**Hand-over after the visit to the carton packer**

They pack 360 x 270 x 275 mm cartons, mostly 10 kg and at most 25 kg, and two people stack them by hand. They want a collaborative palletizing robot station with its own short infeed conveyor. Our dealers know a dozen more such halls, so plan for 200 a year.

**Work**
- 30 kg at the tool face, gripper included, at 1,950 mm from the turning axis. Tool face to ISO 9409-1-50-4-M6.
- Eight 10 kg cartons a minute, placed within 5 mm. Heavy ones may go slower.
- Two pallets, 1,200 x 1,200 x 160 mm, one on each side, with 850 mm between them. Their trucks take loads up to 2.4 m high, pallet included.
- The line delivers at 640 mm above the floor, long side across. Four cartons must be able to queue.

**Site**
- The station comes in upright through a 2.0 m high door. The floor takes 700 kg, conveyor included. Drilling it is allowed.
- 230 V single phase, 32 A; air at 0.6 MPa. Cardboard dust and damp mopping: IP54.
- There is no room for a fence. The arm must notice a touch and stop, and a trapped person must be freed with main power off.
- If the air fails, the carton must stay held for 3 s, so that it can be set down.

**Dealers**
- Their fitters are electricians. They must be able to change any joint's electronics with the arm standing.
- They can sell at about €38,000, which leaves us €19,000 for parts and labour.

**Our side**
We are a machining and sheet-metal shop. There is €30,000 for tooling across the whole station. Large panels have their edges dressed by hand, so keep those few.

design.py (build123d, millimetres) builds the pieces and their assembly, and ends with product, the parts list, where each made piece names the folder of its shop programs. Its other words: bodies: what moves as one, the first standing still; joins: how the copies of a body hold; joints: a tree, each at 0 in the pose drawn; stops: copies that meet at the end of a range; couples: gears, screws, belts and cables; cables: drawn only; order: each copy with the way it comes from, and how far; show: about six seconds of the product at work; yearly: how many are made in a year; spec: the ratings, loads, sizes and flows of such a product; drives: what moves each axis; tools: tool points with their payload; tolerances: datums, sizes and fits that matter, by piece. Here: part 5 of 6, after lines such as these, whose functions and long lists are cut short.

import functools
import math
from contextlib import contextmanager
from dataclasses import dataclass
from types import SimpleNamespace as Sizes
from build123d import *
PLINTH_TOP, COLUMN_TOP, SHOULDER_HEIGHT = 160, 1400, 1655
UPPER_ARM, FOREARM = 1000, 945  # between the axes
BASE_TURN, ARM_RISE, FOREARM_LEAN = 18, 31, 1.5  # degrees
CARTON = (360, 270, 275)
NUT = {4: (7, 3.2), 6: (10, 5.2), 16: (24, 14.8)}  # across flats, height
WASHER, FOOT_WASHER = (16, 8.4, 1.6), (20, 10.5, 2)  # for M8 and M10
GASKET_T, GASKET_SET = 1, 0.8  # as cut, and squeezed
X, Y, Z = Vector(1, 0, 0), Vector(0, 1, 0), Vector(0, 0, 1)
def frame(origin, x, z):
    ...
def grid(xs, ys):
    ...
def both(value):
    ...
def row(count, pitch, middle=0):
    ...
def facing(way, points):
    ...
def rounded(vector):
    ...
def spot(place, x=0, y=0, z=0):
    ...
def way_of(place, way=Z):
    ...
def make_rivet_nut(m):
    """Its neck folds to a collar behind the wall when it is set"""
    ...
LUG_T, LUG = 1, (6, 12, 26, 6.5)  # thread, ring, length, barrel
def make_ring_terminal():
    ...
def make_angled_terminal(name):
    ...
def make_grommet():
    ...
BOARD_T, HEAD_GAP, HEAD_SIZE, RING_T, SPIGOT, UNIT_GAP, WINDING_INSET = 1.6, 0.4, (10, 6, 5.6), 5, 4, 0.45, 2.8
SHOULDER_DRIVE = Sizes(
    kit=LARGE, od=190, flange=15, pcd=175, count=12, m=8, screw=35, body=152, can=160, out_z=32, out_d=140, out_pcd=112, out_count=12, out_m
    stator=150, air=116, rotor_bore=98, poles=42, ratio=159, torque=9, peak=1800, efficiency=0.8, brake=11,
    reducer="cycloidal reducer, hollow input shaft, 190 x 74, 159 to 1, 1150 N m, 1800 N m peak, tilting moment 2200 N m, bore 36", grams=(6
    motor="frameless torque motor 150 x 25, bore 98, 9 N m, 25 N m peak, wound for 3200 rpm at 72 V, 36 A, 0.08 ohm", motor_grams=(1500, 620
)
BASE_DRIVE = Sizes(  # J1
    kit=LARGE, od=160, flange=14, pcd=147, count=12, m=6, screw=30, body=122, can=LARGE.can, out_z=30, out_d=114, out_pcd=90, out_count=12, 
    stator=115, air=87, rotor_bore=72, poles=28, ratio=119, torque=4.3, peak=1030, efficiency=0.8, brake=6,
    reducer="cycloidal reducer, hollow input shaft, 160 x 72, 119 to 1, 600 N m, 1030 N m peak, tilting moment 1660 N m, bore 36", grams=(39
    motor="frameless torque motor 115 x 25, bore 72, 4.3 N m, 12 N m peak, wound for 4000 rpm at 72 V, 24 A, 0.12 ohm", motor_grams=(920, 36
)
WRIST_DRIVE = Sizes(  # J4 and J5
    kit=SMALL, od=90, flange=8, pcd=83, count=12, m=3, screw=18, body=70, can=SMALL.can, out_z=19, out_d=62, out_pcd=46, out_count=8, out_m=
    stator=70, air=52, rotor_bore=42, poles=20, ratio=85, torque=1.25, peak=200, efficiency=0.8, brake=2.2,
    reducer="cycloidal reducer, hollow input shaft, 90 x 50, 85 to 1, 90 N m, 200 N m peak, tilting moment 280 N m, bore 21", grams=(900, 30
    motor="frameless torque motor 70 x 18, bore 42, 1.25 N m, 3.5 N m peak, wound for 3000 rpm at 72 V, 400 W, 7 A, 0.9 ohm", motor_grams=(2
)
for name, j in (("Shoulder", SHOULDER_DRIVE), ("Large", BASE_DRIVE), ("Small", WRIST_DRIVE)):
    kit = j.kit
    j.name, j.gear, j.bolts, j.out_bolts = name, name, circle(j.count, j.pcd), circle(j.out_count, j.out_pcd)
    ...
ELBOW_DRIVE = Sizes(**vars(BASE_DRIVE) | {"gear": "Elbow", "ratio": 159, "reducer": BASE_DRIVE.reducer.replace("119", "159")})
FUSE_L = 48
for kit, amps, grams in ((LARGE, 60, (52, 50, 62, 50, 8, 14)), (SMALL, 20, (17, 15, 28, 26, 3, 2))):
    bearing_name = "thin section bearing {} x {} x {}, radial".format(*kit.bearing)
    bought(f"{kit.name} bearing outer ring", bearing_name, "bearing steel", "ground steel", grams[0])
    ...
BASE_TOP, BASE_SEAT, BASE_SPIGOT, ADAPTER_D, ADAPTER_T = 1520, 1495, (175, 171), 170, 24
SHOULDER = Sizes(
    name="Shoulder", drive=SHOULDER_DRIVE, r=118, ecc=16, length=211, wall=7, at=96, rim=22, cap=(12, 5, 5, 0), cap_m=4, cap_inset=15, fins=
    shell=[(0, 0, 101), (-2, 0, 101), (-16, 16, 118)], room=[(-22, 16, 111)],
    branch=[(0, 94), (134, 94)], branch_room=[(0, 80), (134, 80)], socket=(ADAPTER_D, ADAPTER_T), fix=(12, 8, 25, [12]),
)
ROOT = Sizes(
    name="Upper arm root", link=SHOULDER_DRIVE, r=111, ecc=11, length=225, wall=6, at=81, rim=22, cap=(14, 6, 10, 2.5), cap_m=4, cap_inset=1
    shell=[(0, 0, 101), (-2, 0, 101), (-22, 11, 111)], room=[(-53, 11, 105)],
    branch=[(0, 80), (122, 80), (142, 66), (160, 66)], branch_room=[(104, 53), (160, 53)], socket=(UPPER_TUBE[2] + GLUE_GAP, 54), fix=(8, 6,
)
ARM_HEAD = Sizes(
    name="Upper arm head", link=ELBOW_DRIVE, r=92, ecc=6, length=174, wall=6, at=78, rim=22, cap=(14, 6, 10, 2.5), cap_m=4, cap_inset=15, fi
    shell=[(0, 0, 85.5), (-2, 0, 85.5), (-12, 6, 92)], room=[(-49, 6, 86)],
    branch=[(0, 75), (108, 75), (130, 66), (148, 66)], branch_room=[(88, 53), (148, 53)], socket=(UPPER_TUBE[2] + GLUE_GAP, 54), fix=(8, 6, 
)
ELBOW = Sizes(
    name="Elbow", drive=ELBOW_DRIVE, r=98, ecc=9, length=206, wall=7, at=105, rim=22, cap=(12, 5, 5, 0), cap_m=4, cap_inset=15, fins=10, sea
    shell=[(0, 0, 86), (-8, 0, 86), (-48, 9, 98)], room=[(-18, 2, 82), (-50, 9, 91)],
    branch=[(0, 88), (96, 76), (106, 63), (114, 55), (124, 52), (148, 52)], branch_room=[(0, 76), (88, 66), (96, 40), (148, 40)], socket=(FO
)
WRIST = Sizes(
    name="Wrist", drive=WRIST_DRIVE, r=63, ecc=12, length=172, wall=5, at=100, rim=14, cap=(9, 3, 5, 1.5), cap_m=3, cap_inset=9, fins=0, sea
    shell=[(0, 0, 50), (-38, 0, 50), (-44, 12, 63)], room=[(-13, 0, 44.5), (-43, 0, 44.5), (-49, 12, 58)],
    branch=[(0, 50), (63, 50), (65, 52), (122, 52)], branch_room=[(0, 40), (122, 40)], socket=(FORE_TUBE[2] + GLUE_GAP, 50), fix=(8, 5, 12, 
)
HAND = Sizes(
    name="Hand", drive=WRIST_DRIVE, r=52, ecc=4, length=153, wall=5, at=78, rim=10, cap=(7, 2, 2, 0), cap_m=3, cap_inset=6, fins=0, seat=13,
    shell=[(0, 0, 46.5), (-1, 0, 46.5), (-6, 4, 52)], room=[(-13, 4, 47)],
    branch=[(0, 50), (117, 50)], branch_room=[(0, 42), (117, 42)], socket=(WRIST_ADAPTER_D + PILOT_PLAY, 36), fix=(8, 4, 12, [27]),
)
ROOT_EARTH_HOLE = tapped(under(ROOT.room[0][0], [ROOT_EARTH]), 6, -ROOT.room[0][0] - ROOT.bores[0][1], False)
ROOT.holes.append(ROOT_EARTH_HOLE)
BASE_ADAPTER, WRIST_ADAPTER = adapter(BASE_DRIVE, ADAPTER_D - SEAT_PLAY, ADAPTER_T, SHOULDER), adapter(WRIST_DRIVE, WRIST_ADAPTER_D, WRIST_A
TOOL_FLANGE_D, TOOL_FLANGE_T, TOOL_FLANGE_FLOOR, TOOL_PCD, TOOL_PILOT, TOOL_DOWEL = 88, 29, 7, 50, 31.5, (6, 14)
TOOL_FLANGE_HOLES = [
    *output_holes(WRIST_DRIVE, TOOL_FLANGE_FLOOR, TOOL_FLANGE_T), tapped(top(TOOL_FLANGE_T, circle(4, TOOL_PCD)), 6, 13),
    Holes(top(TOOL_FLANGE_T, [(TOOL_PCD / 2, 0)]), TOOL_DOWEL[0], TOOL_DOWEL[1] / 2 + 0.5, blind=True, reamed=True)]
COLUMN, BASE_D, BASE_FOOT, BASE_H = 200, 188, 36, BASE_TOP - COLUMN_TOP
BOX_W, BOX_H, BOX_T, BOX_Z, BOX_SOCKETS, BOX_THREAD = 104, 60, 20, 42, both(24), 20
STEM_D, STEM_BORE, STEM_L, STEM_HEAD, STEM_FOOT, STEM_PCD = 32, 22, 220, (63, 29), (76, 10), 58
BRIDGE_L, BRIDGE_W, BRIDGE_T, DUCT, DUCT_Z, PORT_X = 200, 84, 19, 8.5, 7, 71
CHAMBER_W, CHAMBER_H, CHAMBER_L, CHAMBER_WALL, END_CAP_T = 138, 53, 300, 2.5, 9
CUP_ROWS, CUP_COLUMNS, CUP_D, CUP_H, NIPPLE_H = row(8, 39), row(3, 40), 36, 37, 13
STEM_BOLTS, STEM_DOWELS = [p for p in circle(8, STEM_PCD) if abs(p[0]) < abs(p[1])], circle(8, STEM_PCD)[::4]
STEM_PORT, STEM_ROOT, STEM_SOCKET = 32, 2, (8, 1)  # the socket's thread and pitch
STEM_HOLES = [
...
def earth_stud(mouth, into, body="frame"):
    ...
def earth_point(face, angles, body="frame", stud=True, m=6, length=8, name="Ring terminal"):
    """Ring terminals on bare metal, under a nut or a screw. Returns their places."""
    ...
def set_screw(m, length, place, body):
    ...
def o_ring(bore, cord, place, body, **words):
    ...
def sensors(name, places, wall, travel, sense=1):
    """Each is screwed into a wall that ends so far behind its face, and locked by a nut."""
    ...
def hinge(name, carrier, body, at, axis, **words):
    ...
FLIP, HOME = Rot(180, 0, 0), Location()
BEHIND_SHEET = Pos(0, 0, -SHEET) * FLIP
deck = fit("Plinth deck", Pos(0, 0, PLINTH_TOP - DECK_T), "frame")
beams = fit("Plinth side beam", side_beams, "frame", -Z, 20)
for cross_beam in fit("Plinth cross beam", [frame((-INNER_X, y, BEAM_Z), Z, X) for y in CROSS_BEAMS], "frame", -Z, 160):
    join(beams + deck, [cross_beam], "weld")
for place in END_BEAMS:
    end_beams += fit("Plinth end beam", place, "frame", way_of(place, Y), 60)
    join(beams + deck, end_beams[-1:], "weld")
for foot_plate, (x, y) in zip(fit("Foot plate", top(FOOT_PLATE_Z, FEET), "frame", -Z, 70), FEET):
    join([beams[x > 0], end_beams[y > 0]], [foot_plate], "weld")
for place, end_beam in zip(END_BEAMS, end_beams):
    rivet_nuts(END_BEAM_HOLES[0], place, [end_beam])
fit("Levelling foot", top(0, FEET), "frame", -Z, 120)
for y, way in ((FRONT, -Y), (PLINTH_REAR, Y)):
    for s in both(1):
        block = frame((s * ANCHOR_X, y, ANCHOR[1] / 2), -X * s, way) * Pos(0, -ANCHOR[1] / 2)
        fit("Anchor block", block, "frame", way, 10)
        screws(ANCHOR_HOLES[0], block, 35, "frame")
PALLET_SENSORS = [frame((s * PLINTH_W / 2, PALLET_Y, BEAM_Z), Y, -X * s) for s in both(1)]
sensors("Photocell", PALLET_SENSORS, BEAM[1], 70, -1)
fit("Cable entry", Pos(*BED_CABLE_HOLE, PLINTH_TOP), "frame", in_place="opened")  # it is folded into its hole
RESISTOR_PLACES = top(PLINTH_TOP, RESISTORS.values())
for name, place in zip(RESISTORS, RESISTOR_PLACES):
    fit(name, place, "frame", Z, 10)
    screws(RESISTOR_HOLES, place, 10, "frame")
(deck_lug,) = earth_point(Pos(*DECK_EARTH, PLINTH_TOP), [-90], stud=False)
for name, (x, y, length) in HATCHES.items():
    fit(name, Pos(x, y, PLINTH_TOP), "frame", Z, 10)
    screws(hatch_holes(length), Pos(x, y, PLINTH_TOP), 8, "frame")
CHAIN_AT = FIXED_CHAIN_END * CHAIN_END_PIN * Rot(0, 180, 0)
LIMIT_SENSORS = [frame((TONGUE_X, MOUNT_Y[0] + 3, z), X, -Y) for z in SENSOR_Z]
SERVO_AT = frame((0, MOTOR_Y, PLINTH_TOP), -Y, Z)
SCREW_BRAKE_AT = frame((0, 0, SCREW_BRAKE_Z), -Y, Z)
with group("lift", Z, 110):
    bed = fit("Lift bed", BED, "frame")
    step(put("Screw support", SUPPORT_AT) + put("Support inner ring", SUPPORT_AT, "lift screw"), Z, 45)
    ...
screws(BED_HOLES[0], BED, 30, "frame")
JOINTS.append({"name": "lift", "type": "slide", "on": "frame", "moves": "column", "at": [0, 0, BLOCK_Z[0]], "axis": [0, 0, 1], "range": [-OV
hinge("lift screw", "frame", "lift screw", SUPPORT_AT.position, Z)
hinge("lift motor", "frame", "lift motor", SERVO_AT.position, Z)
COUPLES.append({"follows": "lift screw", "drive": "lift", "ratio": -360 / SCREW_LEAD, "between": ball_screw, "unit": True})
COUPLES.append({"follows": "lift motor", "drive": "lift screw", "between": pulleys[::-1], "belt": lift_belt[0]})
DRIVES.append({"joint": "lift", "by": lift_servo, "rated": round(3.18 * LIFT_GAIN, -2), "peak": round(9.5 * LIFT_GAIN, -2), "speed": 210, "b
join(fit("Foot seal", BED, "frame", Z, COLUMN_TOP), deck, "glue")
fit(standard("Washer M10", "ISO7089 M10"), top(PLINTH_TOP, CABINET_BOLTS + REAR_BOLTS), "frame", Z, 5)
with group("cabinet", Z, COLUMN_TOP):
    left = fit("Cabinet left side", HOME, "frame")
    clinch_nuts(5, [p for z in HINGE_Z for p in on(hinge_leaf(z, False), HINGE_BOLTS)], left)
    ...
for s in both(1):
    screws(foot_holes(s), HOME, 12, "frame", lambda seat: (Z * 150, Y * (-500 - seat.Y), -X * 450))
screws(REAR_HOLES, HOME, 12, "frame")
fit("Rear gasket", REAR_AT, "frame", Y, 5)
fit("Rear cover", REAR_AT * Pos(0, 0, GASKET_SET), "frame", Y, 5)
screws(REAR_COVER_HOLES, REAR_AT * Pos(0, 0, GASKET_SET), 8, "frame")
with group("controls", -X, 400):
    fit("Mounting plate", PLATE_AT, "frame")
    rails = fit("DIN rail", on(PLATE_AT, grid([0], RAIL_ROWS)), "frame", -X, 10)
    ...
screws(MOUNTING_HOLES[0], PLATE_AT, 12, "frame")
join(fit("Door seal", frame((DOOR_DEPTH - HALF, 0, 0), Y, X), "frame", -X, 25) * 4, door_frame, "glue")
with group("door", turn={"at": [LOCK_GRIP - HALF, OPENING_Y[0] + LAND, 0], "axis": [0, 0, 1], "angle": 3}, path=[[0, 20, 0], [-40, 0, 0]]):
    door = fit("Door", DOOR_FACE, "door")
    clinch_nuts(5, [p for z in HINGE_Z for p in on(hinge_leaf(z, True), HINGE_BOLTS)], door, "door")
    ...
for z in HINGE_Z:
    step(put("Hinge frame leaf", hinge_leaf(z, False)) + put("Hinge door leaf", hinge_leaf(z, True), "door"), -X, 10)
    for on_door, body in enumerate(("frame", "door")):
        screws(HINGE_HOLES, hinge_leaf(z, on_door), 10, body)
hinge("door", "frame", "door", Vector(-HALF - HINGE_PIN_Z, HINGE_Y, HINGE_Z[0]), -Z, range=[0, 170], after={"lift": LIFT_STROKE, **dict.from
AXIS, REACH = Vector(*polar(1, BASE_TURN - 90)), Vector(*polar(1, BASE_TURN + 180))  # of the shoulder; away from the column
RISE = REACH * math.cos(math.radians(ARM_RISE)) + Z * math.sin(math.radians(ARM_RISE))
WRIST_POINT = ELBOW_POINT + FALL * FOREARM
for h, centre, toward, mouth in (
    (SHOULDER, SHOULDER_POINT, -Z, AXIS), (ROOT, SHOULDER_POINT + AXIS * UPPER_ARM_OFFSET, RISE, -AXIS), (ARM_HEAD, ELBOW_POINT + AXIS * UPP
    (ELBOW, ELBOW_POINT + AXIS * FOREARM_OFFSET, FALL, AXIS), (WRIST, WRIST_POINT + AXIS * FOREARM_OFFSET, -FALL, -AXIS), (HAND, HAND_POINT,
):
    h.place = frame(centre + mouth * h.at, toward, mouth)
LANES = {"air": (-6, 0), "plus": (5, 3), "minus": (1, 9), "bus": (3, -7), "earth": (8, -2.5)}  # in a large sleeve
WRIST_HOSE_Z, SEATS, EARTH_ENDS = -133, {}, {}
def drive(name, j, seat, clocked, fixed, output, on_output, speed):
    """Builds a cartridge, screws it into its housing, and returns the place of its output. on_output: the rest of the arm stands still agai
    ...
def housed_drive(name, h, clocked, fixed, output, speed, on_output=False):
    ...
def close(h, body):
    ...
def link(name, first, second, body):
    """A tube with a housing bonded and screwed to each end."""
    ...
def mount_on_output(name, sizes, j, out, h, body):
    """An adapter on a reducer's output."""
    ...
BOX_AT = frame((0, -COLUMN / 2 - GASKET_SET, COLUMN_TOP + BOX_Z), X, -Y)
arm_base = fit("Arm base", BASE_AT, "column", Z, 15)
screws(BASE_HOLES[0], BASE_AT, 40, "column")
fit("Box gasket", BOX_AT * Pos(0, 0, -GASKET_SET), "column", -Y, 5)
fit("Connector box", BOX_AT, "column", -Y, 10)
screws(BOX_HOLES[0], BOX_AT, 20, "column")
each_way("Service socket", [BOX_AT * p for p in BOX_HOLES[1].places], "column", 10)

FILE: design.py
mount_on_output("Base adapter", BASE_ADAPTER, BASE_DRIVE, drive("base", BASE_DRIVE, Pos(0, 0, BASE_SEAT), AXIS, "column", "turret", False, 180), SHOULDER, "turret")
COLUMN_HATCH_AT = frame((COLUMN / 2, 0, COLUMN_HATCH_Z), Y, X)
fit("Hatch gasket", COLUMN_HATCH_AT, "column", X, 5)
fit("Column hatch", COLUMN_HATCH_AT * Pos(0, 0, GASKET_SET), "column", X, 5)
screws(COLUMN_HATCH_HOLES, COLUMN_HATCH_AT * Pos(0, 0, GASKET_SET), 10, "column")
housed_drive("shoulder", SHOULDER, RISE, "turret", "upper arm", 120)
close(SHOULDER, "turret")
with group("upper arm", AXIS, 45):
    link("Upper arm tube", ROOT, ARM_HEAD, "upper arm")
screws(ROOT.web_holes, ROOT.place, ROOT.link.out_screw, "upper arm")
root_lugs = earth_point(ROOT.place * ROOT_EARTH_HOLE.places[0], both(90), "upper arm", False, length=12)
close(ROOT, "upper arm")
with group("forearm", -AXIS, 45):
    link("Forearm tube", ELBOW, WRIST, "forearm")
    housed_drive("elbow", ELBOW, -RISE, "forearm", "upper arm", 150, True)
screws(ARM_HEAD.web_holes, ARM_HEAD.place, ARM_HEAD.link.out_screw, "upper arm")
close(ARM_HEAD, "upper arm")
FUSE_AT = ELBOW.place * frame((15, 48, -184), Y, -X)
fit("Wrist fuse", FUSE_AT, "forearm", way_of(ELBOW.place, -Z), 25)
close(ELBOW, "forearm")
mount_on_output("Wrist adapter", WRIST_ADAPTER, WRIST_DRIVE, housed_drive("wrist", WRIST, Z, "forearm", "hand", 210), HAND, "hand")
fit("Hose union", WRIST.place * frame((21, 0, WRIST_HOSE_Z), Y, X), "forearm", path=[rounded(way_of(WRIST.place, -X) * UNION_L), rounded(way_of(WRIST.place, -Z) * 30)])
close(WRIST, "forearm")
FLANGE_AT = housed_drive("tool", HAND, X, "hand", "gripper", 210) * Pos(0, 0, WRIST_DRIVE.out_z - TOOL_FLANGE_FLOOR)
close(HAND, "hand")
tool_flange = fit("Tool flange", FLANGE_AT, "gripper", -Z, 15)
screws(TOOL_FLANGE_HOLES[0], FLANGE_AT, WRIST_DRIVE.out_screw, "gripper")
dowels(TOOL_DOWEL, [FLANGE_AT * TOOL_FLANGE_HOLES[3].places[0]], tool_flange, "gripper")

# ---------------------------------------------------------------- gripper
TOOL_POINT = spot(FLANGE_AT, z=TOOL_FLANGE_T)
STEM_AT = Pos(TOOL_POINT - Z * STEM_L)
BRIDGE_AT = STEM_AT * Pos(0, 0, -BRIDGE_T)
CHAMBERS = on(BRIDGE_AT, grid(both(PORT_X), [0]), -CHAMBER_H)
STEM_SOCKET_AT, SWITCHES = STEM_AT * STEM_HOLES[3].places[0], [chamber * CHAMBER_HOLES[2].places[0] for chamber in CHAMBERS]
fit("Stem", STEM_AT, "gripper", -Z, 12)
screws(STEM_HOLES[0], STEM_AT, 40, "gripper")
each_way("Stem socket", [STEM_SOCKET_AT], "gripper", 8)
with group("bridge", -Z, 25):
    bridge = fit("Bridge", BRIDGE_AT, "gripper")
    dowels(TOOL_DOWEL, on(STEM_AT, STEM_DOWELS), bridge, "gripper")
    fit("Hose fitting", STEM_AT, "gripper", Z, 8)
    each_way("Ejector", [BRIDGE_AT * frame((s * BRIDGE_L / 2, 0, DUCT_Z), Z, X * s) for s in both(1)], "gripper", 65)
    o_ring(*PORT_SEAL, on(BRIDGE_AT, grid(both(PORT_X), [0]), 0.4 * PORT_SEAL[1]), "gripper", way=-Z, travel=5)
screws(BRIDGE_HOLES[1], BRIDGE_AT, 20, "gripper")
for k, (chamber, switch) in enumerate(zip(CHAMBERS, SWITCHES), 1):
    with group(f"chamber {k}", -Z, 15):
        fit("Vacuum chamber", chamber, "gripper")
        fit("Vacuum switch", switch, "gripper", Z, 8)
        ends = [chamber * frame((0, s * CHAMBER_L / 2, 0), -X * s, Y * s) for s in both(1)]
        each_way("Chamber gasket", ends, "gripper", 5)
        each_way("Chamber end cap", [end * Pos(0, 0, GASKET_SET) for end in ends], "gripper", 5)
        for end in ends:
            screws(END_CAP_HOLES[0], end * Pos(0, 0, GASKET_SET), 16, "gripper")
        cups = on(chamber, grid(CUP_COLUMNS, CUP_ROWS))
        fit("Cup nipple", cups, "gripper", -Z, 8)
        fit("Suction cup", [cup * Pos(0, 0, -NIPPLE_H) for cup in cups], "gripper", -Z, 8)
each_way(screw(5, 16), [BRIDGE_AT * seat for seat in BRIDGE_HOLES[0].seats], "gripper", 30)

# ---------------------------------------------------------------- conveyor: its frame is MIG welded
CONVEYOR_AT = Pos(0, CONVEYOR_Y)
LEGS = grid(SIDES_X, row(2, 2 * LEG_Y, CONVEYOR_Y))
CARTON_SENSOR = CONVEYOR_AT * END_STOP_HOLES[1].places[0] * Pos(0, 0, -0.5) * FLIP
SIDE_SENSOR = frame((LANE_HALF + 0.5, CONVEYOR_Y + SIDE_SENSOR_SPOT[0], SIDE_SENSOR_SPOT[1]), Y, X)
fit("Conveyor tie", HOME, "frame", Z, 20)
screws(TIE_HOLES, HOME, 12, "frame")
with group("conveyor", Y, 100):
    side_frames = [frame((x, CONVEYOR_Y - s * CONVEYOR_L / 2, SIDE_Z), Z, Y * s) for s, x in zip(both(1), SIDES_X)]
    sides = []
    for s, side_frame in zip(both(1), side_frames):
        with group(f"conveyor frame {1 + (s > 0)}", X * s, 20):
            sides += fit("Conveyor side", side_frame, "frame")
            feet = [(x, y) for x, y in LEGS if x * s > 0]
            legs = fit("Conveyor leg", [frame((x, y, LEG_FOOT), Y, Z) for x, y in feet], "frame", -Z, 10)
            join(legs, sides[-1:], "weld")
            join(legs, fit("Conveyor long brace", frame((SIDES_X[s > 0], CONVEYOR_Y - LONG_BRACE_L / 2, BRACE_Z), Z, Y), "frame", X * s, 55), "weld")
            join(fit("Leg plate", [frame((x, y, FOOT_PLATE_Z), Y, Z) for x, y in feet], "frame", -Z, 10), legs, "weld")
        if s < 0:
            front_brace, *others = [frame((-GUIDE_X, y, BRACE_Z), Z, X) for _, y in feet] + [frame((-GUIDE_X, feet[0][1], UPPER_BRACE_Z), Z, X)]
            braces = step(put("Conveyor front brace", front_brace) + put("Conveyor cross brace", others), X, 10)
        join(braces, legs * 2, "weld")
    for side_frame, side in zip(side_frames, sides):
        rivet_nuts(CONVEYOR_SIDE_HOLES[0], side_frame, [side])
    rivet_nuts(CONVEYOR_SIDE_HOLES[1], side_frames[0], sides[:1])
    rivet_nuts(FRONT_BRACE_HOLES, front_brace, braces[:1])
    for k, (x, y) in enumerate(LEGS, 1):
        with group(f"conveyor foot {k}", -Z, 120):
            fit("Levelling foot", Pos(x, y), "frame")
            fit(standard("Nut M16", "ISO4032 M16"), Pos(x, y, FOOT_PLATE_Z - NUT[16][1]), "frame", Z, FOOT_STUD)
    plugs = [side * end for side in side_frames for end in (FLIP, Pos(0, 0, CONVEYOR_L))]
    join(each_way("Tube plug", plugs, "frame", 20), [side for side in sides for _ in range(2)], "press")
    clips = [frame((SIDES_X[1] + RAIL_TUBE[1] / 2, y, SIDE_Z - 8.5), Z, X) for y in row(4, 440, CONVEYOR_Y + 50)]
    join(each_way("Cable clip", clips, "frame", 5), sides[1:], "glue")
    roller_rails = []
    for s, name in zip(both(1), ("near guide", "far guide")):
        place = frame((min(s * GUIDE_X, s * LANE_HALF), CONVEYOR_Y, 0), Y, X)
        with group(name, Z, 100):
            guide = fit("Conveyor guide", place, "frame")
            clinch_nuts(5, [place * mouth * (Pos(0, 0, -GUIDE_T) * FLIP if s > 0 else HOME) for mouth in GUIDE_HOLES[1].places], guide, sheet=GUIDE_T)
            if s > 0:
                join(fit("Weld nut", SIDE_SENSOR * Pos(0, 0, GUIDE_T - 0.5), "frame", X, 10), guide, "weld")
        roller_rails += fit("Roller rail", place * Pos(0, 0, -ROLLER_RAIL_T if s > 0 else GUIDE_T), "frame", -X * s, 10)
    fit("Belt tray", CONVEYOR_AT, "frame", X, 10)
    near_seats = [(SHEET + SHEET * (y in TRAY_BOLTS) - ROLLER_HALF, CONVEYOR_Y + y, GUIDE_BOLT_Z) for y in GUIDE_BOLTS]
    each_way(screw(6, 30), facing(X, near_seats) + facing(-X, [(ROLLER_HALF, CONVEYOR_Y + y, GUIDE_BOLT_Z) for y in GUIDE_BOLTS]), "frame", 32)
    fit("Shim pack", [frame((GUIDE_X, CONVEYOR_Y + y, GUIDE_BOLT_Z), Y, X) for y in GUIDE_BOLTS], "frame", path=[[0, 35, 0], [0, 0, -90]])  # to a gauge between the rails; the screws are tightened last
    rollers = []
    for k, y in enumerate(ROLLERS[::-1], 1):
        place = frame((0, CONVEYOR_Y + y, ROLLER_Z), Y, X)
        roller, spindle = step(put("Roller", place, f"roller {k}") + put("Roller spindle", place), Z, 140)
        rollers.append(roller)
        join([spindle] * 2, roller_rails, "rests")
        hinge(f"roller {k}", "frame", f"roller {k}", place.position, X)
    for k, y in enumerate(ROLLERS[:0:-1], 1):  # the belts are endless, and are stretched on as each roller goes in
        belt = fit("Roller belt", frame((BELT_X[k % 2], CONVEYOR_Y + y, ROLLER_Z), -Z, -X), "frame", in_place="wound")
        COUPLES.append({"follows": f"roller {k + 1}", "drive": f"roller {k}", "between": rollers[k - 1:k + 1], "belt": belt[0]})
    fit("Belt cover", CONVEYOR_AT, "frame", Z, 175)
    with group("end stop", Z, 75):
        end_stop = fit("End stop", CONVEYOR_AT, "frame")
        join(fit("Weld nut", CARTON_SENSOR * Pos(0, 0, GUIDE_T - 0.5), "frame", -Y, 10), end_stop, "weld")
    screws(END_STOP_HOLES[0], CONVEYOR_AT, 8, "frame")
    for s in both(1):
        funnel = frame((s * LANE_HALF, CONVEYOR_Y, FUNNEL_Z), -X * s, -Z * s)
        fit("Pick guide", funnel, "frame", -X * s, 10)
        screws(FUNNEL_HOLES, funnel, 10, "frame")
    sensors("Photocell", [CARTON_SENSOR], GUIDE_T - 0.5 + WELD_NUT_H, 20)
    sensors("Side sensor", [SIDE_SENSOR], GUIDE_T - 0.5 + WELD_NUT_H, 20)
    pulley_at = DRIVE_AT * Pos(0, 0, BRACKET_SHEET - GEAR_SHAFT[1])
    with group("conveyor drive", -X, 100):
        bracket = fit("Drive bracket", DRIVE_AT, "frame")
        clinch_nuts(5, [DRIVE_AT * mouth for mouth in DRIVE_BRACKET_HOLES[3].places], bracket, sheet=BRACKET_SHEET)
        earth_stud(DRIVE_AT * DRIVE_BRACKET_HOLES[4].places[0], bracket)
        (conveyor_lug,) = earth_point(DRIVE_AT * Pos(*BRACKET_EARTH, BRACKET_SHEET), [180])
        motor_at = DRIVE_AT * Pos(0, 0, BRACKET_SHEET)
        gear_motor = step(put("Gear motor", motor_at) + put("Gear motor shaft", motor_at, "conveyor pulley"), -X, 42)
        screws(DRIVE_BRACKET_HOLES[1], DRIVE_AT, 12, "frame")
        drive_pulley = fit("Drive pulley", pulley_at, "conveyor pulley", X, 35)
        set_screw(6, 8, pulley_at * DRIVE_PULLEY_HOLES[0].places[0], "conveyor pulley")
    screws(DRIVE_BRACKET_HOLES[0], DRIVE_AT, 20, "frame")
    belt = fit("Drive belt", frame((BELT_X[0], *tuple(LAST_ROLLER)[1:]), X.cross(DRIVE_RUN), X), "frame", in_place="wound")  # it hangs on the last roller, and is stretched on
    fit("Pulley guard", DRIVE_AT, "frame", path=[[0, 0, -60], [100, 0, 0]])
    screws(PULLEY_GUARD_HOLES, DRIVE_AT, 8, "frame")
    with group("drive guard", -X, GUARD_DEPTH + 5):
        earth_stud(DRIVE_AT * GUARD_EARTH_AT, fit("Drive guard", DRIVE_AT, "frame"))
        (guard_lug,) = earth_point(DRIVE_AT * GUARD_EARTH_AT * BEHIND_SHEET, [-90])
        fit("Speed controller", DRIVE_AT * SPEED_BOX_AT, "frame", Y, 10)
        screws(GUARD_HOLES[1], DRIVE_AT, 12, "frame")
    screws(GUARD_HOLES[0], DRIVE_AT, 8, "frame")
tie_seats = facing(-Y, [(x, TIE_END - TIE_T, BRACE_Z) for x in TIE_SLOTS])
each_way("Washer M8", tie_seats, "frame", 5)
for x, seat in zip(TIE_SLOTS, tie_seats):
    fit(screw(8, 20), seat * Pos(0, 0, WASHER[2]), "frame", path=[[0, -25, 0], [7 * x, 0, 0]])
hinge("conveyor", "frame", "conveyor pulley", DRIVE_AT.position, X)
COUPLES.append({"follows": "roller 1", "drive": "conveyor", "between": drive_pulley + rollers[:1], "belt": belt[0]})
DRIVES.append({"joint": "conveyor", "by": gear_motor, "rated": 6.9, "peak": 10.3, "speed": 900, "brake": False})

# ---------------------------------------------------------------- pallets, each with two crossed layers
# They stand free on the floor. Each slide is the way on which a pallet truck takes one off
for x, shift, missing, body in zip(PALLET_X, STACK_SHIFTS, (2, 0), ("left pallet", "right pallet")):
    pallet = fit("Pallet", Pos(x, PALLET_Y), body, -Y, 1300)
    JOINTS.append({"name": body, "type": "slide", "on": "frame", "moves": body, "at": [x, PALLET_Y, 0], "axis": [0, -1, 0], "range": [0, 2500], "loose": True})
    stack = Pos(x + shift[0], PALLET_Y + shift[1], PALLET[1])
    lower = on(stack, [(a, b) for b in row(4, CARTON[1]) for a in row(3, CARTON[0])])
    upper = [p * Rot(0, 0, 90) for p in on(stack, [(a, b) for b in row(3, -CARTON[0]) for a in row(4, CARTON[1])], CARTON[2])][missing:]
    below = fit("Carton", lower, body, Z, 20)
    join(below, pallet, "rests")
    for carton, place in zip(fit("Carton", upper, body, Z, 20), upper):
        under_it = [copy for copy, other in zip(below, lower) if max(abs(v) for v in other.position - place.position) < sum(CARTON[:2]) / 2 - 20]
        join([carton] * len(under_it), under_it, "rests")

# ================================================================ cables
CABLES, HANGS, BEND = [], object(), 3.2
RED, BLUE, DARK, VIOLET, ORANGE, GREY_LEAD, EARTH = (f"{colour} rubber" for colour in ("red", "blue", "black", "#6a3fa0", "orange", "grey", "#8db82b"))


def cable(d, finish, *way, bend=BEND):
    """way: its corners, with the name of a body before those that it carries. Each corner is rounded to so many diameters. HANGS: a free loop."""
    corners, loops = [], []
    for item in way:
        if item is HANGS:
            loops.append(len(corners) - 1)
        elif isinstance(item, str):
            body = item
        elif not corners or (Vector(item) - corners[-1][1]).length > 0.01:
            corners.append((body, Vector(item)))
    runs = [(b - a).normalized() for (_, a), (_, b) in zip(corners, corners[1:])]
    through = []
    for k, ((body, corner), before, after) in enumerate(zip(corners, runs[:1] + runs, runs + runs[-1:])):
        before, after = (before, before) if k in loops else (after, after) if k - 1 in loops else (before, after)
        cut = bend * d * math.tan(math.radians(before.get_angle(after)) / 2)
        for point, heading in ((corner - before * cut, before), (corner + after * cut, after)):
            if not through or math.dist(through[-1][1], point) > 1:
                through.append([body, rounded(point), rounded(heading)])
    CABLES.append({"d": d, "finish": finish, "through": through})


def spots(place, *points):
    return [spot(place, *point) for point in points]

def inside(place, point):
    return (place.inverse() * Pos(point)).position


def from_lug(place, straight=20):
    _, _, length, barrel_d = LUG
    return spots(place, (length, 0, barrel_d / 2), (length + straight, 0, barrel_d / 2))


# ---------------------------------------------------------------- in each joint: three phases and the brake
JOINT_LINKS = {
    "base": (BASE_DRIVE, "column", "turret"), "shoulder": (SHOULDER_DRIVE, "turret", "upper arm"), "elbow": (ELBOW_DRIVE, "forearm", "upper arm"),
    "wrist": (WRIST_DRIVE, "forearm", "hand"), "tool": (WRIST_DRIVE, "hand", "gripper"),
}
for name, (j, fixed, _) in JOINT_LINKS.items():
    kit, behind = j.kit, j.kit.board - BOARD_T
    x, *_, height = kit.plugs["motor"]
    head, plug, bow = j.stack_back - kit.winding, behind - height, BEND * kit.lead
    outside = min(j.lead_x, x) - 2 * bow
    for y, finish in zip(row(3, kit.lead_pitch), (RED, DARK, BLUE)):
        cable(kit.lead, finish, fixed, *spots(SEATS[name], (j.lead_x, y, head), (j.lead_x, y, head - bow), (outside, y, head - bow), (outside, y, plug - bow), (x, y, plug - bow), (x, y, plug)))
    _, y, _, width, height = kit.plugs["brake"]
    outside, coil = kit.edge + 2 * kit.brake_lead, kit.back - 0.7 * kit.brake_h
    for x in both(0.3 * kit.brake_lead):
        cable(kit.brake_lead / 2, GREY_LEAD, fixed, *spots(SEATS[name], (x, kit.edge, coil), (x, outside, coil), (x, outside, behind - 0.4 * height), (x, y + width / 2, behind - 0.4 * height)))


# ---------------------------------------------------------------- from joint to joint, through the sleeves
def plug_top(name, use, plug, dy=0):
    """plug: -1 for the inner one of a pair, 1 for the outer."""
    x, y, length, _, height = (kit := JOINT_LINKS[name][0].kit).plugs[use]
    return spot(SEATS[name], x + plug * (kit.power_pitch / 2 if use == "power" else length / 4), y + dy, kit.board - BOARD_T - height)


def bus_side(name):
    x, y, length, _, height = (kit := JOINT_LINKS[name][0].kit).plugs["bus"]
    return spot(SEATS[name], x + length / 2, y, kit.board - BOARD_T - height / 2)


def core_end(name, lane, plug):
    """Where a core ends in a joint: on a pole of its plug, or in its ring terminal."""
    if lane == "earth":
        return EARTH_ENDS[name][min(plug, 0)]
    return plug_top(name, "bus", plug) if lane == "bus" else plug_top(name, "power", plug, JOINT_LINKS[name][0].kit.pins["power"][0][lane == "minus"])


def sleeve_run(name, lane, leaving=None):
    """The length that twists, from the retainer to the output."""
    j, fixed, output = JOINT_LINKS[name]
    return [fixed, spot(SEATS[name], *lane, j.kit.sleeve_end + 10), output, spot(SEATS[name], *(leaving or lane), j.out_z - 6)]


def loop_back(name, start, lane, d):
    """Over the retainer, between a plug and the sleeve."""
    seat, kit = SEATS[name], JOINT_LINKS[name][0].kit
    x, y, z = inside(seat, start)
    z = min(kit.retainer_back - 2.4 * d, z - BEND * d)
    return [JOINT_LINKS[name][1], start, spot(seat, x, y, z), spot(seat, *lane, z)]


def from_branch(h, start, end, d, x):
    """Down a housing's branch as far as x, past the board's edge, and from behind onto a plug or terminal."""
    start, end, bow = inside(h.place, start), inside(h.place, end), BEND * d
    return spots(h.place, (x, start.Y, start.Z), (end.X + 2 * bow, end.Y, start.Z), end + Vector(2 * bow, 0, -bow), end - Z * bow, end)


def along_upper_arm(start, end):
    a, b = inside(ROOT.place, start), inside(ARM_HEAD.place, end)
    return [spot(ROOT.place, a.X, a.Y, a.X - ROOT.at - 4), spot(ARM_HEAD.place, b.X, b.Y, b.X - ARM_HEAD.at - 4)]


def backward(run):
    return [run[2], run[3], run[0], run[1]]


WRIST_LANES = {"air": (-3.7, 0), "earth": (4.9, 2.4), "plus": (3.4, 4.4), "minus": (1.2, 5.6), "bus": (3, -3.6)}
CHAIN_LANES = {"air": (-5, 6), "plus": (6, 7), "minus": (6, -6), "bus": (-5, -7), "earth": (0.5, 0), "column": (-11.5, -1)}
HOSE_D, POWER_D, BUS_D, WRIST_POWER_D, WRIST_WIRE_D, WRIST_BUS_D, SIGNAL_D = 8, 5.5, 5, 5.2, 2.2, 4, 3
for lane, finish in (("earth", EARTH), ("plus", RED), ("minus", DARK), ("bus", VIOLET)):
    d, run = BUS_D if lane == "bus" else POWER_D, sleeve_run("base", LANES[lane])
    start, end = inside(SHOULDER.place, run[3]), inside(SHOULDER.place, bus_side("shoulder"))
    way = spots(SHOULDER.place, (128, start.Y, start.Z), (92, -13, start.Z + 6), (86, -15, end.Z), end) if lane == "bus" else from_branch(SHOULDER, run[3], core_end("shoulder", lane, 1), d, 115)
    cable(d, finish, *loop_back("base", core_end("base", lane, -1), LANES[lane], d), *run, *way)
    run, elbow_run = sleeve_run("shoulder", LANES[lane]), sleeve_run("elbow", LANES[lane])
    in_root, in_head = along_upper_arm(run[3], elbow_run[3])
    from_shoulder = [*loop_back("shoulder", core_end("shoulder", lane, -1), LANES[lane], d), *run, in_root]
    to_elbow = [in_head, *backward(elbow_run), *loop_back("elbow", core_end("elbow", lane, -1), LANES[lane], d)[:0:-1]]
    if lane == "earth":  # the upper arm has no cartridge, and takes its earth at a screw of its own
        cable(d, finish, *from_shoulder, spot(ROOT.place, -30, 70, -85), *from_lug(root_lugs[0], 36)[::-1])
        cable(d, finish, "upper arm", *from_lug(root_lugs[1], 36), *spots(ROOT.place, (-30, -70, -85), (100, -20, -ROOT.at)), *to_elbow)
    else:
        cable(d, finish, *from_shoulder, *to_elbow)
    (x, y), d = WRIST_LANES[lane], WRIST_BUS_D if lane == "bus" else WRIST_WIRE_D
    run = sleeve_run("wrist", (x, y), (x, -y))
    start, end = inside(HAND.place, run[3]), inside(HAND.place, bus_side("tool"))
    way = spots(HAND.place, (74, start.Y, start.Z), (46, end.Y, end.Z), end) if lane == "bus" else from_branch(HAND, run[3], core_end("tool", lane, -1), d, 74)
    cable(d, finish, *loop_back("wrist", core_end("wrist", lane, -1), (x, y), max(d, SIGNAL_D)), *run, *way)
pole, fuse = inside(ELBOW.place, plug_top("elbow", "power", 1)), inside(ELBOW.place, FUSE_AT.position)
cable(WRIST_POWER_D, ORANGE, "forearm", *spots(ELBOW.place, pole, (pole.X, pole.Y, fuse.Z), (40, fuse.Y, fuse.Z), fuse))
from_fuse = [fuse - X * FUSE_L, (-60, fuse.Y, fuse.Z), (-60, -54, fuse.Z), (30, -54, fuse.Z), (64, -34, -160), (64, -34, -118), (130, -20, -118)]
start, earth = inside(ELBOW.place, bus_side("elbow")), inside(ELBOW.place, core_end("elbow", "earth", 1))
for d, finish, way, end, bow in (
    (WRIST_POWER_D, ORANGE, from_fuse, plug_top("wrist", "power", 1), BEND),
    (WRIST_WIRE_D, EARTH, [earth, earth - Z * 8, (70, -27, earth.Z - 8), (70, -27, -110), (130, -24, -110)], core_end("wrist", "earth", 1), BEND),
    (WRIST_BUS_D, VIOLET, [start, (75, start.Y, start.Z), (130, -10, -ELBOW.at)], bus_side("wrist"), 0),
):
    end = inside(WRIST.place, end)
    cable(d, finish, "forearm", *spots(ELBOW.place, *way), *spots(WRIST.place, (130, end.Y, end.Z - bow * d), end - Z * bow * d, end))
for s, finish, switch in zip(both(1), (RED, BLUE), SWITCHES):
    lane = (3, 1.1 * s - 3)
    cable(2, finish, *loop_back("tool", plug_top("tool", "bus", -1, 1.1 * s), lane, SIGNAL_D), *sleeve_run("tool", lane),
          *spots(STEM_AT, (2 * s, 4.6, 100), (2 * s, 4.6, STEM_PORT), (2 * s, STEM_BORE / 2, STEM_PORT)))
    cable(2, finish, "gripper", *spots(STEM_AT, (1.1 * s, STEM_D / 2 + 14, STEM_PORT), (1.1 * s, 45, STEM_PORT)), *spots(switch, (0, -2, STEM_PORT + BRIDGE_T), (0, -2, 11)))
cable(2, DARK, "gripper", *spots(SWITCHES[0], (0, 2, 11), (0, 2, 22)), *spots(SWITCHES[1], (0, 2, 22), (0, 2, 11)))
SOCKET_WAYS = [[(x, -71, COLUMN_TOP + BOX_Z), spot(BOX_AT, x, 0, BOX_T - 8)] for x in BOX_SOCKETS]
cable(SIGNAL_D, VIOLET, "column", *spots(BOX_AT, (-18, 0, BOX_T - 8), (-18, 0, 2), (18, 0, 2), (18, 0, BOX_T - 8)))
end = plug_top("base", "bus", 1)
cable(BUS_D, VIOLET, "column", *SOCKET_WAYS[1][::-1], (BOX_SOCKETS[1], -71, 1300), (62, -71, 1300), (end.X, end.Y, 1300), end)


# ---------------------------------------------------------------- through the drag chain and up the column
def through_the_chain(lane, height):
    """The harness lies in the links from end to end, and rolls with them."""
    dx, dy = CHAIN_LANES[lane]
    (x1, z1), (x0, _) = CHAIN_ENDS
    level = AIR_BULKHEAD_AT.position.Z + 1.5 * (dy - CHAIN_LANES["air"][1])
    half_bend, mitre = [CHAIN_AT * pin for pin in CHAIN_PINS[CHAIN_RUNS[0]:][:3]], -dx * math.tan(math.radians(CHAIN_TURN / 2))
    return [
        (x0 - dx, AIR_BULKHEAD_AT.position.Y, level), (x0 - dx, CHAIN_Y + dy, level), *(spot(pin, mitre, -dx, -dy) for pin in half_bend), spot(half_bend[-1], CHAIN_PITCH / 2, -dx, -dy), HANGS,
        "column", (x1 + dx, CHAIN_Y + dy, z1 + CHAIN_END_PIN.position.Y - CHAIN_PITCH / 2), (x1 + dx, CHAIN_Y + dy, height)]


def up_the_column(lane, x, y):
    dx, dy = CHAIN_LANES[lane]
    across, hole = CHAIN_ENDS[0][0] + dx, HARNESS_HOLE_Z - dy
    return [*through_the_chain(lane, hole), (across, -55 + dy, hole), (across, -55 + dy, 1120), (x, y, 1260)]


base_run, shoulder_run, elbow_run = (sleeve_run(name, LANES["air"]) for name in ("base", "shoulder", "elbow"))
wrist_run, tool_run = (sleeve_run(name, WRIST_LANES["air"]) for name in ("wrist", "tool"))
(x, y), start, turn_in = LANES["air"], inside(SHOULDER.place, base_run[3]), inside(HAND.place, wrist_run[3])
cable(HOSE_D, BLUE, "frame", *spots(RECEIVER_AT, (RECEIVER_PORT, RECEIVER[0] / 2 + 20, RECEIVER_Z), (RECEIVER_PORT, 150, RECEIVER_Z)), *spots(REGULATOR_AT, (70, -60, AIR_PORT_Z), (70, 0, AIR_PORT_Z), (20, 0, AIR_PORT_Z)))
cable(HOSE_D, BLUE, "frame", spot(REGULATOR_AT, -20, 0, AIR_PORT_Z), spot(VALVE_AT, 20, 0, AIR_PORT_Z))
cable(
    HOSE_D, BLUE, "frame", spot(VALVE_AT, -20, 0, AIR_PORT_Z), spot(AIR_BULKHEAD_AT, z=AIR_PORT_Z), *up_the_column("air", x, y), *base_run,
    *spots(SHOULDER.place, (86, start.Y, start.Z), (86, start.Y, -186), (x, y, -186)), *shoulder_run, *along_upper_arm(shoulder_run[3], elbow_run[3]), *backward(elbow_run),
    *spots(ELBOW.place, (x, y, -182), (72, y, -182), (72, y, -ELBOW.at), (200, y, -ELBOW.at)), *spots(WRIST.place, (200, 0, WRIST_HOSE_Z), (*WRIST_LANES["air"], WRIST_HOSE_Z)), *wrist_run,
    *spots(HAND.place, (44.5, 0, turn_in.Z), (44.5, 0, -122.5), (*WRIST_LANES["air"], -122.5)), *tool_run[2:], *spots(STEM_AT, (0, 0, 100), (0, 0, 4)), bend=3)

# ---------------------------------------------------------------- in the cabinet: wires run in three channels between the rows
CHANNELS, MAINS_D, BROWN = (304, 150, 0), 4.5, "#7a4a2a rubber"


def terminal(name, along, above, out):
    """From a terminal on the upper or lower edge of a unit into its channel, so far out from the plate."""
    side = 1 if above else -1
    if name in RAIL_UNITS:
        x, rail, _, h, _ = RAIL_UNITS[name][0]
        edge, channel = RAIL_ROWS[rail] + side * h / 2, CHANNELS[rail + (not above)]
    else:
        (x, y), (_, h, _) = PLATE_UNITS[name][0][0], PLATE_UNITS[name][1]
        edge = y + side * h / 2
        channel = CHANNELS[2] if above else edge - 50
    return spots(PLATE_AT, (x + along, edge, out), (x + along, channel, out))


def panel_wire(d, finish, first, second, out, side=0):
    """side: the upright channel that it takes from one row to another."""
    a, b = terminal(*first, out), terminal(*second, out)
    between = [spot(PLATE_AT, side, inside(PLATE_AT, end[1]).Y, out) for end in (a, b)] if side else []
    cable(d, finish, "frame", *a, *between, *b[::-1])


def lead(d, finish, way, name, along, above, out, enters):
    """From a part outside the plate; it enters its channel at the place given."""
    end = terminal(name, along, above, out)
    cable(d, finish, "frame", *way, spot(PLATE_AT, enters, inside(PLATE_AT, end[1]).Y, out), *end[::-1])


SUPPLY_PITCH = PLATE_UNITS["Bus supply"][0][1][0] - PLATE_UNITS["Bus supply"][0][0][0]
for s, finish, out in ((-1, BROWN, 22), (1, BLUE, 30)):
    poles = [spot(ISOLATOR_AT, 12 * s, y, -30) for y in (-29, -80, 29, 83)]
    cable(MAINS_D, finish, "frame", *spots(MAINS_AT, (5 * s, 3, -10), (5 * s, 3, -100), (5 * s, 200, -100)), poles[1], poles[0])
    lead(MAINS_D, finish, poles[2:], "Breaker", 9 * s, True, out, 215)
    panel_wire(MAINS_D, finish, ("Breaker", 9 * s, False), ("Terminals", 25 + 7 * s, False), out)
    panel_wire(MAINS_D, finish, ("Terminals", 7 * s - 25, False), ("First contactor", 9 * s, False), out)
    panel_wire(MAINS_D, finish, ("First contactor", 9 * s, True), ("Second contactor", 9 * s, True), out)
    panel_wire(MAINS_D, finish, ("Second contactor", 9 * s, False), ("Bus supply", 72 + 9 * s, True), out - 12)
    panel_wire(MAINS_D, finish, ("Second contactor", 9 * s, False), ("Bus supply", SUPPLY_PITCH + 50 + 9 * s, True), out + 24)
    panel_wire(MAINS_D, finish, ("Second contactor", 9 * s, False), ("Lift breaker", 9 * s, False), out + 12)
    panel_wire(3, finish, ("Lift breaker", 9 * s, True), ("Lift drive", 9 * s, True), out + 12, -228)
    panel_wire(3, finish, ("Terminals", 7 * s, True), ("Control supply", 7 * s, False), out - 10)
    lane, finish = (("plus", RED), ("minus", DARK))[s > 0]
    panel_wire(POWER_D, finish, ("Bus supply", 9 * s - 30, True), ("Bus block", 9 * s - 20, False), out)
    panel_wire(POWER_D, finish, ("Bus supply", SUPPLY_PITCH - 60 + 9 * s, True), ("Bus block", 9 * s + 20, False), out + 16)
    feed, end = terminal("Bus block", 9 * s, True, out + 30), core_end("base", lane, 1)
    cable(POWER_D, finish, "frame", *feed, spot(PLATE_AT, -250, CHANNELS[1], out + 30), *up_the_column(lane, end.X, end.Y), end)
cable(BUS_D, VIOLET, "frame", *terminal("Controller", -50, False, 68), spot(PLATE_AT, -250, CHANNELS[1], 68), *up_the_column("bus", BOX_SOCKETS[0], -71), *SOCKET_WAYS[0])
end = core_end("base", "earth", 1)
cable(POWER_D, EARTH, "frame", *terminal("Terminals", -30, True, 28), spot(PLATE_AT, -250, CHANNELS[1], 28), *up_the_column("earth", end.X, end.Y), end)
panel_wire(MAINS_D, EARTH, ("Terminals", -34, False), ("Bus block", 42, False), 8)
way = [*spots(RESISTOR_PLACES[0], (0, RESISTOR[1] / 2, 20), (0, RESISTOR[1] / 2 + 35, 20)), spot(PLATE_AT, -70, -320, 69)]
lead(6, "white rubber", way, "Bus block", -42, False, 69, -70)
for s in both(1):
    way, end = spots(RESISTOR_PLACES[1], (8 * s, RESISTOR[1] / 2, 20), (8 * s, RESISTOR[1] / 2 + 35, 20)), terminal("Lift drive", 20, False, 110 - 8 * s)
    cable(4, "white rubber", "frame", *way, (way[1].X, way[1].Y, end[1].Z), *end[::-1])
cable(MAINS_D, EARTH, "frame", *spots(MAINS_AT, (0, -5, -10), (0, -5, -45)), spot(inlet_lug, 75, 0, 25), *from_lug(inlet_lug)[::-1])
lead(MAINS_D, EARTH, [*from_lug(cabinet_lug, 10), spot(EARTH_STUD_AT, 0, 62, -40)], "Terminals", 0, False, 14, 225)
lead(MAINS_D, EARTH, [*from_lug(deck_lug, 54), spot(deck_lug, 80, 0, 170)], "Terminals", 14, False, 22, 225)
end, side = spot(door_lug, 46), spot(PLATE_AT, -240, 0, 38)
lead(4, EARTH, ["door", *from_lug(door_lug), HANGS, "frame", (-165, side.Y, end.Z), (-165, side.Y, end.Z + 50), (side.X, side.Y, end.Z + 50)], "Terminals", -14, False, 38, -240)
cable(4, EARTH, "frame", *terminal("Terminals", -20, True, 36), spot(PLATE_AT, -250, CHANNELS[1], 36), *through_the_chain("column", COLUMN_EARTH[1]), *from_lug(column_lug, 22)[::-1])
for name, along, out in (("Bus supply", 84, 38), ("Bus supply", SUPPLY_PITCH + 75, 34), ("Lift drive", 20, 14)):
    panel_wire(3, EARTH, ("Terminals", 8, False), (name, along, True), out)
panel_wire(3, EARTH, ("Terminals", 20, True), ("Control supply", 20, False), 28)
for k, (name, along) in enumerate((("Safety relay", 12), ("IO module", 48))):
    panel_wire(4, ORANGE, ("Control supply", 8 * k - 20, True), (name, along, True), 12 + 5 * k)
panel_wire(4, ORANGE, ("Control supply", -12, False), ("Lift drive", -4, True), 76, -226)
panel_wire(4, ORANGE, ("Release supply", -5, True), ("Controller", 55, True), 22)
for k, end in enumerate((("Control supply", 12), ("Release supply", -9))):  # to the battery, and back from it
    out = 64 + 8 * k
    way = spots(BATTERY_LEADS_AT, (0, 5 * k - 2.5, 0), (0, 5 * k - 2.5, PLATE_AT.position.X - HALF - out))
    lead(4, ORANGE, [*way, spot(PLATE_AT, 215, inside(PLATE_AT, way[1]).Y, out)], *end, False, out, 215)
panel_wire(4, ORANGE, ("Release supply", 0, False), ("Bus block", 35, True), 46)
panel_wire(4, VIOLET, ("Controller", 40, True), ("IO module", -48, True), 28)
panel_wire(4, VIOLET, ("Controller", -35, False), ("Lift drive", 4, True), 46, -226)
panel_wire(4, GREY_LEAD, ("Safety relay", -15, False), ("Lift drive", 4, True), 84, -226)
panel_wire(4, GREY_LEAD, ("Safety relay", -5, False), ("Controller", 50, False), 70)
for k, name in enumerate(("First contactor", "Second contactor")):
    panel_wire(4, GREY_LEAD, ("Safety relay", 5 + 10 * k, False), (name, 21, True), 60 + 5 * k)
for d, finish, along, x in ((7, ORANGE, 8, 14), (5, "green rubber", -8, -14)):
    cable(d, finish, "frame", *terminal("Lift drive", along, False, 140), spot(SERVO_AT, along, x, SERVO_L + 35), spot(SERVO_AT, along, x, SERVO_L))
ENTRY_SPOTS = [(BED_CABLE_HOLE[0] + x, BED_CABLE_HOLE[1] + y) for x, y in ENTRY_LEADS]
for (x, y), z in zip(ENTRY_SPOTS[2:], (2, -2)):
    way = spots(SCREW_BRAKE_AT * BRAKE_PLUG_AT, (0, z, BRAKE_PLUG[1]), (0, z, 65))
    cable(SIGNAL_D, ORANGE, "frame", *way, (x, y, way[1].Z), terminal("Lift drive", 10, False, PLATE_AT.position.X - x)[0])
BUTTON_ENDS = [("Safety relay", -8), *(("IO module", along) for along in row(3, 8, 16)), ("Release supply", 5)]
for k, ((x, v), end) in enumerate(zip([STOP_BUTTON, *BUTTONS], BUTTON_ENDS)):
    way = spots(CONSOLE_FACE, (x, v, -SHEET - CONTACTS_DEPTH), (x, v, -70))
    lead(4, GREY_LEAD, way, *end, True, 54 - 5 * k, 150)
lead(6, DARK, spots(CONSOLE_FACE, (0, SCREEN_V, SCREEN_BACK), (0, SCREEN_V, -90)), "Controller", 0, True, 62, -50)
for k, (x, y) in enumerate(BEACONS):
    lead(4, GREY_LEAD, [(x, y, HOOD_TOP - 10), (x, y, 1080)], "IO module", -10 - 8 * k, True, 40 - 6 * k, -70)
lead(SIGNAL_D, DARK, [*spots(FAN_AT, (45, 60, -35), (45, 110, -35)), spot(PLATE_AT, 222, -150, 40)], "Control supply", -22, False, 40, 222)
for k, sensor in enumerate(LIMIT_SENSORS + PALLET_SENSORS):
    length = PHOTOCELL_L if k > 1 else SENSOR_L
    tail, rise = spots(sensor, (0, 0, length), (0, 0, length + 14)), spot(PLATE_AT, -240, 0, 14 + 5 * k)
    x, y = ENTRY_SPOTS[k - 2] if k > 1 else tuple(tail[1])[:2]
    way = [(x, y, tail[1].Z), (x, y, 300), (rise.X, rise.Y, 380)] if k != 1 else [(rise.X, rise.Y, tail[1].Z + 30)]
    lead(SIGNAL_D, GREY_LEAD, tail + way, "IO module", 8 * k - 45, False, 14 + 5 * k, -240)
for k, (place, up) in enumerate(grid((VALVE_AT, REGULATOR_AT), both(1.2))):
    way = spots(place, (0, up, 0), (0, up, -24 - 3 * k), (-215 - place.position.Y, -20, -24 - 3 * k))
    lead(2, (BROWN, BLUE)[k % 2], way, "IO module", 5 * k - 12, False, 34 + 3 * k, -205)
for k, (finish, *end, out) in enumerate(((EARTH, "Terminals", -8, False, 38), (GREY_LEAD, "IO module", 45, False, 50), (DARK, "Lift breaker", 0, True, 56))):
    way = [*spots(CONVEYOR_SOCKET_AT, (6 * k - 6, 0, -8), (6 * k - 6, 0, -50 - 10 * k)), spot(PLATE_AT, 215, -350, out)]
    lead(5, finish, way, *end, out, 215)

# ---------------------------------------------------------------- to the conveyor, along its far side
FAR_SIDE, SPEED_BOX_PLACE = SIDES_X[1] + RAIL_TUBE[1] / 2 + 6, DRIVE_AT * SPEED_BOX_AT
for d, way, y in (
    (9, [*spots(CONVEYOR_SOCKET_AT, (0, 0, 44), (0, 0, 90)), (PLINTH_W / 2 - 25, -400, PLINTH_TOP + 5), (PLINTH_W / 2 - 25, PLINTH_REAR + 20, PLINTH_TOP + 5)], 10),
    (SIGNAL_D, spots(CARTON_SENSOR, (0, 0, PHOTOCELL_L), (0, 0, PHOTOCELL_L + 15)), 25),
):
    end = spot(SPEED_BOX_PLACE, -SPEED_BOX[0] / 2, y, SPEED_BOX[2] / 2)
    cable(d, DARK, "frame", *way, (FAR_SIDE, CONVEYOR_Y - CONVEYOR_L / 2 - 70, end.Z), (FAR_SIDE, end.Y, end.Z), end)
tail, end = spots(SIDE_SENSOR, (0, 0, PHOTOCELL_L), (0, 0, PHOTOCELL_L + 15)), spot(SPEED_BOX_PLACE, -SPEED_BOX[0] / 2, 18, SPEED_BOX[2] / 2)
cable(SIGNAL_D, DARK, "frame", *tail, (tail[1].X, tail[1].Y, end.Z), (FAR_SIDE, tail[1].Y + 60, end.Z), (FAR_SIDE, end.Y, end.Z), end)
cable(6, DARK, "frame", *spots(SPEED_BOX_PLACE, (0, 0, 0), (0, 0, -GUARD_HALF)), spot(DRIVE_AT, 0, 43, SPEED_BOX_AT.position.Z))
cable(3, EARTH, "frame", *spots(SPEED_BOX_PLACE, (0, 5, 0), (0, 5, -GUARD_HALF - 10)), *from_lug(conveyor_lug, 24)[::-1])
cable(3, EARTH, "frame", *spots(SPEED_BOX_PLACE, (4, -4, 0), (4, -4, -25)), *from_lug(guard_lug)[::-1])


def reach_to(base, out, up, lift, tool):
    """Joint values that move the level gripper so far out from the column and up, and turn the base and the tool."""
    r, z = WRIST_POINT.dot(REACH) + out, WRIST_POINT.Z - SHOULDER_HEIGHT + up - lift
    span = math.hypot(r, z)
    rise = math.degrees(math.atan2(z, r) + math.acos((UPPER_ARM ** 2 + span ** 2 - FOREARM ** 2) / (2 * UPPER_ARM * span)))
    included = math.degrees(math.acos((UPPER_ARM ** 2 + FOREARM ** 2 - span ** 2) / (2 * UPPER_ARM * FOREARM)))
    shoulder, elbow = round(ARM_RISE - rise, 1), round(90 - ARM_RISE + FOREARM_LEAN - included, 1)
    return {"lift": lift, "base": base, "shoulder": shoulder, "elbow": elbow, "wrist": round(shoulder + elbow, 1), "tool": tool}


SHOW = [
    {"move": {**reach_to(0, 0, 400, 200, 0), "conveyor": 700}, "seconds": 1},
    {"move": {**reach_to(-94, 28, 400, 100, -4), "conveyor": 1400}, "seconds": 1},
    {"move": reach_to(-94, 28, 155, 0, -4), "seconds": 0.6},
    {"move": reach_to(-94, 28, 620, 150, -4), "seconds": 0.8},
    {"move": reach_to(-168, 620, 620, 340, -78), "seconds": 1},
    {"move": reach_to(-168, 620, 230, 340, -78), "seconds": 0.7},
    {"move": reach_to(-168, 300, 620, 200, -78), "seconds": 0.7},
    {"move": reach_to(0, 0, 300, 0, 0), "seconds": 1.3},
    {"move": reach_to(0, 0, 0, 0, 0), "seconds": 0.6},
]

def copies(piece, name):
    return [place * piece for place in PLACES[name]]


if __name__ == "__main__":
    assembly = Compound(children=[
        *copies(make_plinth_deck(), "Plinth deck"),  # Plinth deck
        *copies(make_plinth_side_beam(), "Plinth side beam"),  # Plinth side beam
        *copies(make_plinth_cross_beam(), "Plinth cross beam"),  # Plinth cross beam
        *copies(make_plinth_end_beam(), "Plinth end beam"),  # Plinth end beam
        *copies(make_foot_plate(), "Foot plate"),  # Foot plate
        *copies(make_rivet_nut(8), "Rivet nut M8"),  # Rivet nut M8
        *copies(make_levelling_foot(), "Levelling foot"),  # Levelling foot
        *copies(make_anchor_block(), "Anchor block"),  # Anchor block
        *copies(make_sensor(PHOTOCELL_L), "Photocell"),  # Photocell
        *copies(make_sensor(PHOTOCELL_L), "Side sensor"),  # Side sensor
        *copies(make_sensor_nut(), "Sensor nut"),  # Sensor nut
        *copies(make_grommet(), "Grommet"),  # Grommet
        *copies(make_cable_entry(), "Cable entry"),  # Cable entry
        *copies(make_braking_resistor(), "Braking resistor"),  # Braking resistor
        *copies(make_braking_resistor(), "Lift resistor"),  # Lift resistor
        *copies(make_ring_terminal(), "Ring terminal"),  # Ring terminal
        *copies(make_angled_terminal("Large"), "Large ring terminal"),  # Large ring terminal
        *copies(make_angled_terminal("Forearm"), "Forearm ring terminal"),  # Forearm ring terminal
        *copies(make_angled_terminal("Small"), "Small ring terminal"),  # Small ring terminal
        *copies(make_deck_hatch(), "Deck hatch"),  # Deck hatch
        *copies(make_belt_hatch(), "Belt hatch"),  # Belt hatch
        *copies(make_lift_bed(), "Lift bed"),  # Lift bed
        *copies(make_screw_support(), "Screw support"),  # Screw support
        *copies(make_support_inner_ring(), "Support inner ring"),  # Support inner ring
        *copies(make_buffer(), "Buffer"),  # Buffer
        *copies(make_column(), "Column"),  # Column
        *copies(make_column_foot(), "Column foot"),  # Column foot
        *copies(make_column_head(), "Column head"),  # Column head
        *copies(make_ball_screw(), "Ball screw"),  # Ball screw
        *copies(make_ball_nut(), "Ball nut"),  # Ball nut
        *copies(make_chain_end(), "Chain end"),  # Chain end
        *copies(make_drag_chain(), "Drag chain"),  # Drag chain
        *copies(make_screw_lock_nut(), "Screw lock nut"),  # Screw lock nut
        *copies(make_left_rail_mount(), "Left rail mount"),  # Left rail mount
        *copies(make_rail(), "Rail"),  # Rail
        *copies(make_rail_block(), "Rail block"),  # Rail block
        *copies(make_right_rail_mount(), "Right rail mount"),  # Right rail mount
        *copies(make_lift_bracket(), "Lift bracket"),  # Lift bracket
        *copies(make_stop_block(), "Stop block"),  # Stop block
        *copies(make_sensor(SENSOR_L), "Limit sensor"),  # Limit sensor
        *copies(make_motor_plate(), "Motor plate"),  # Motor plate
        *copies(make_lift_servo(), "Lift servo"),  # Lift servo
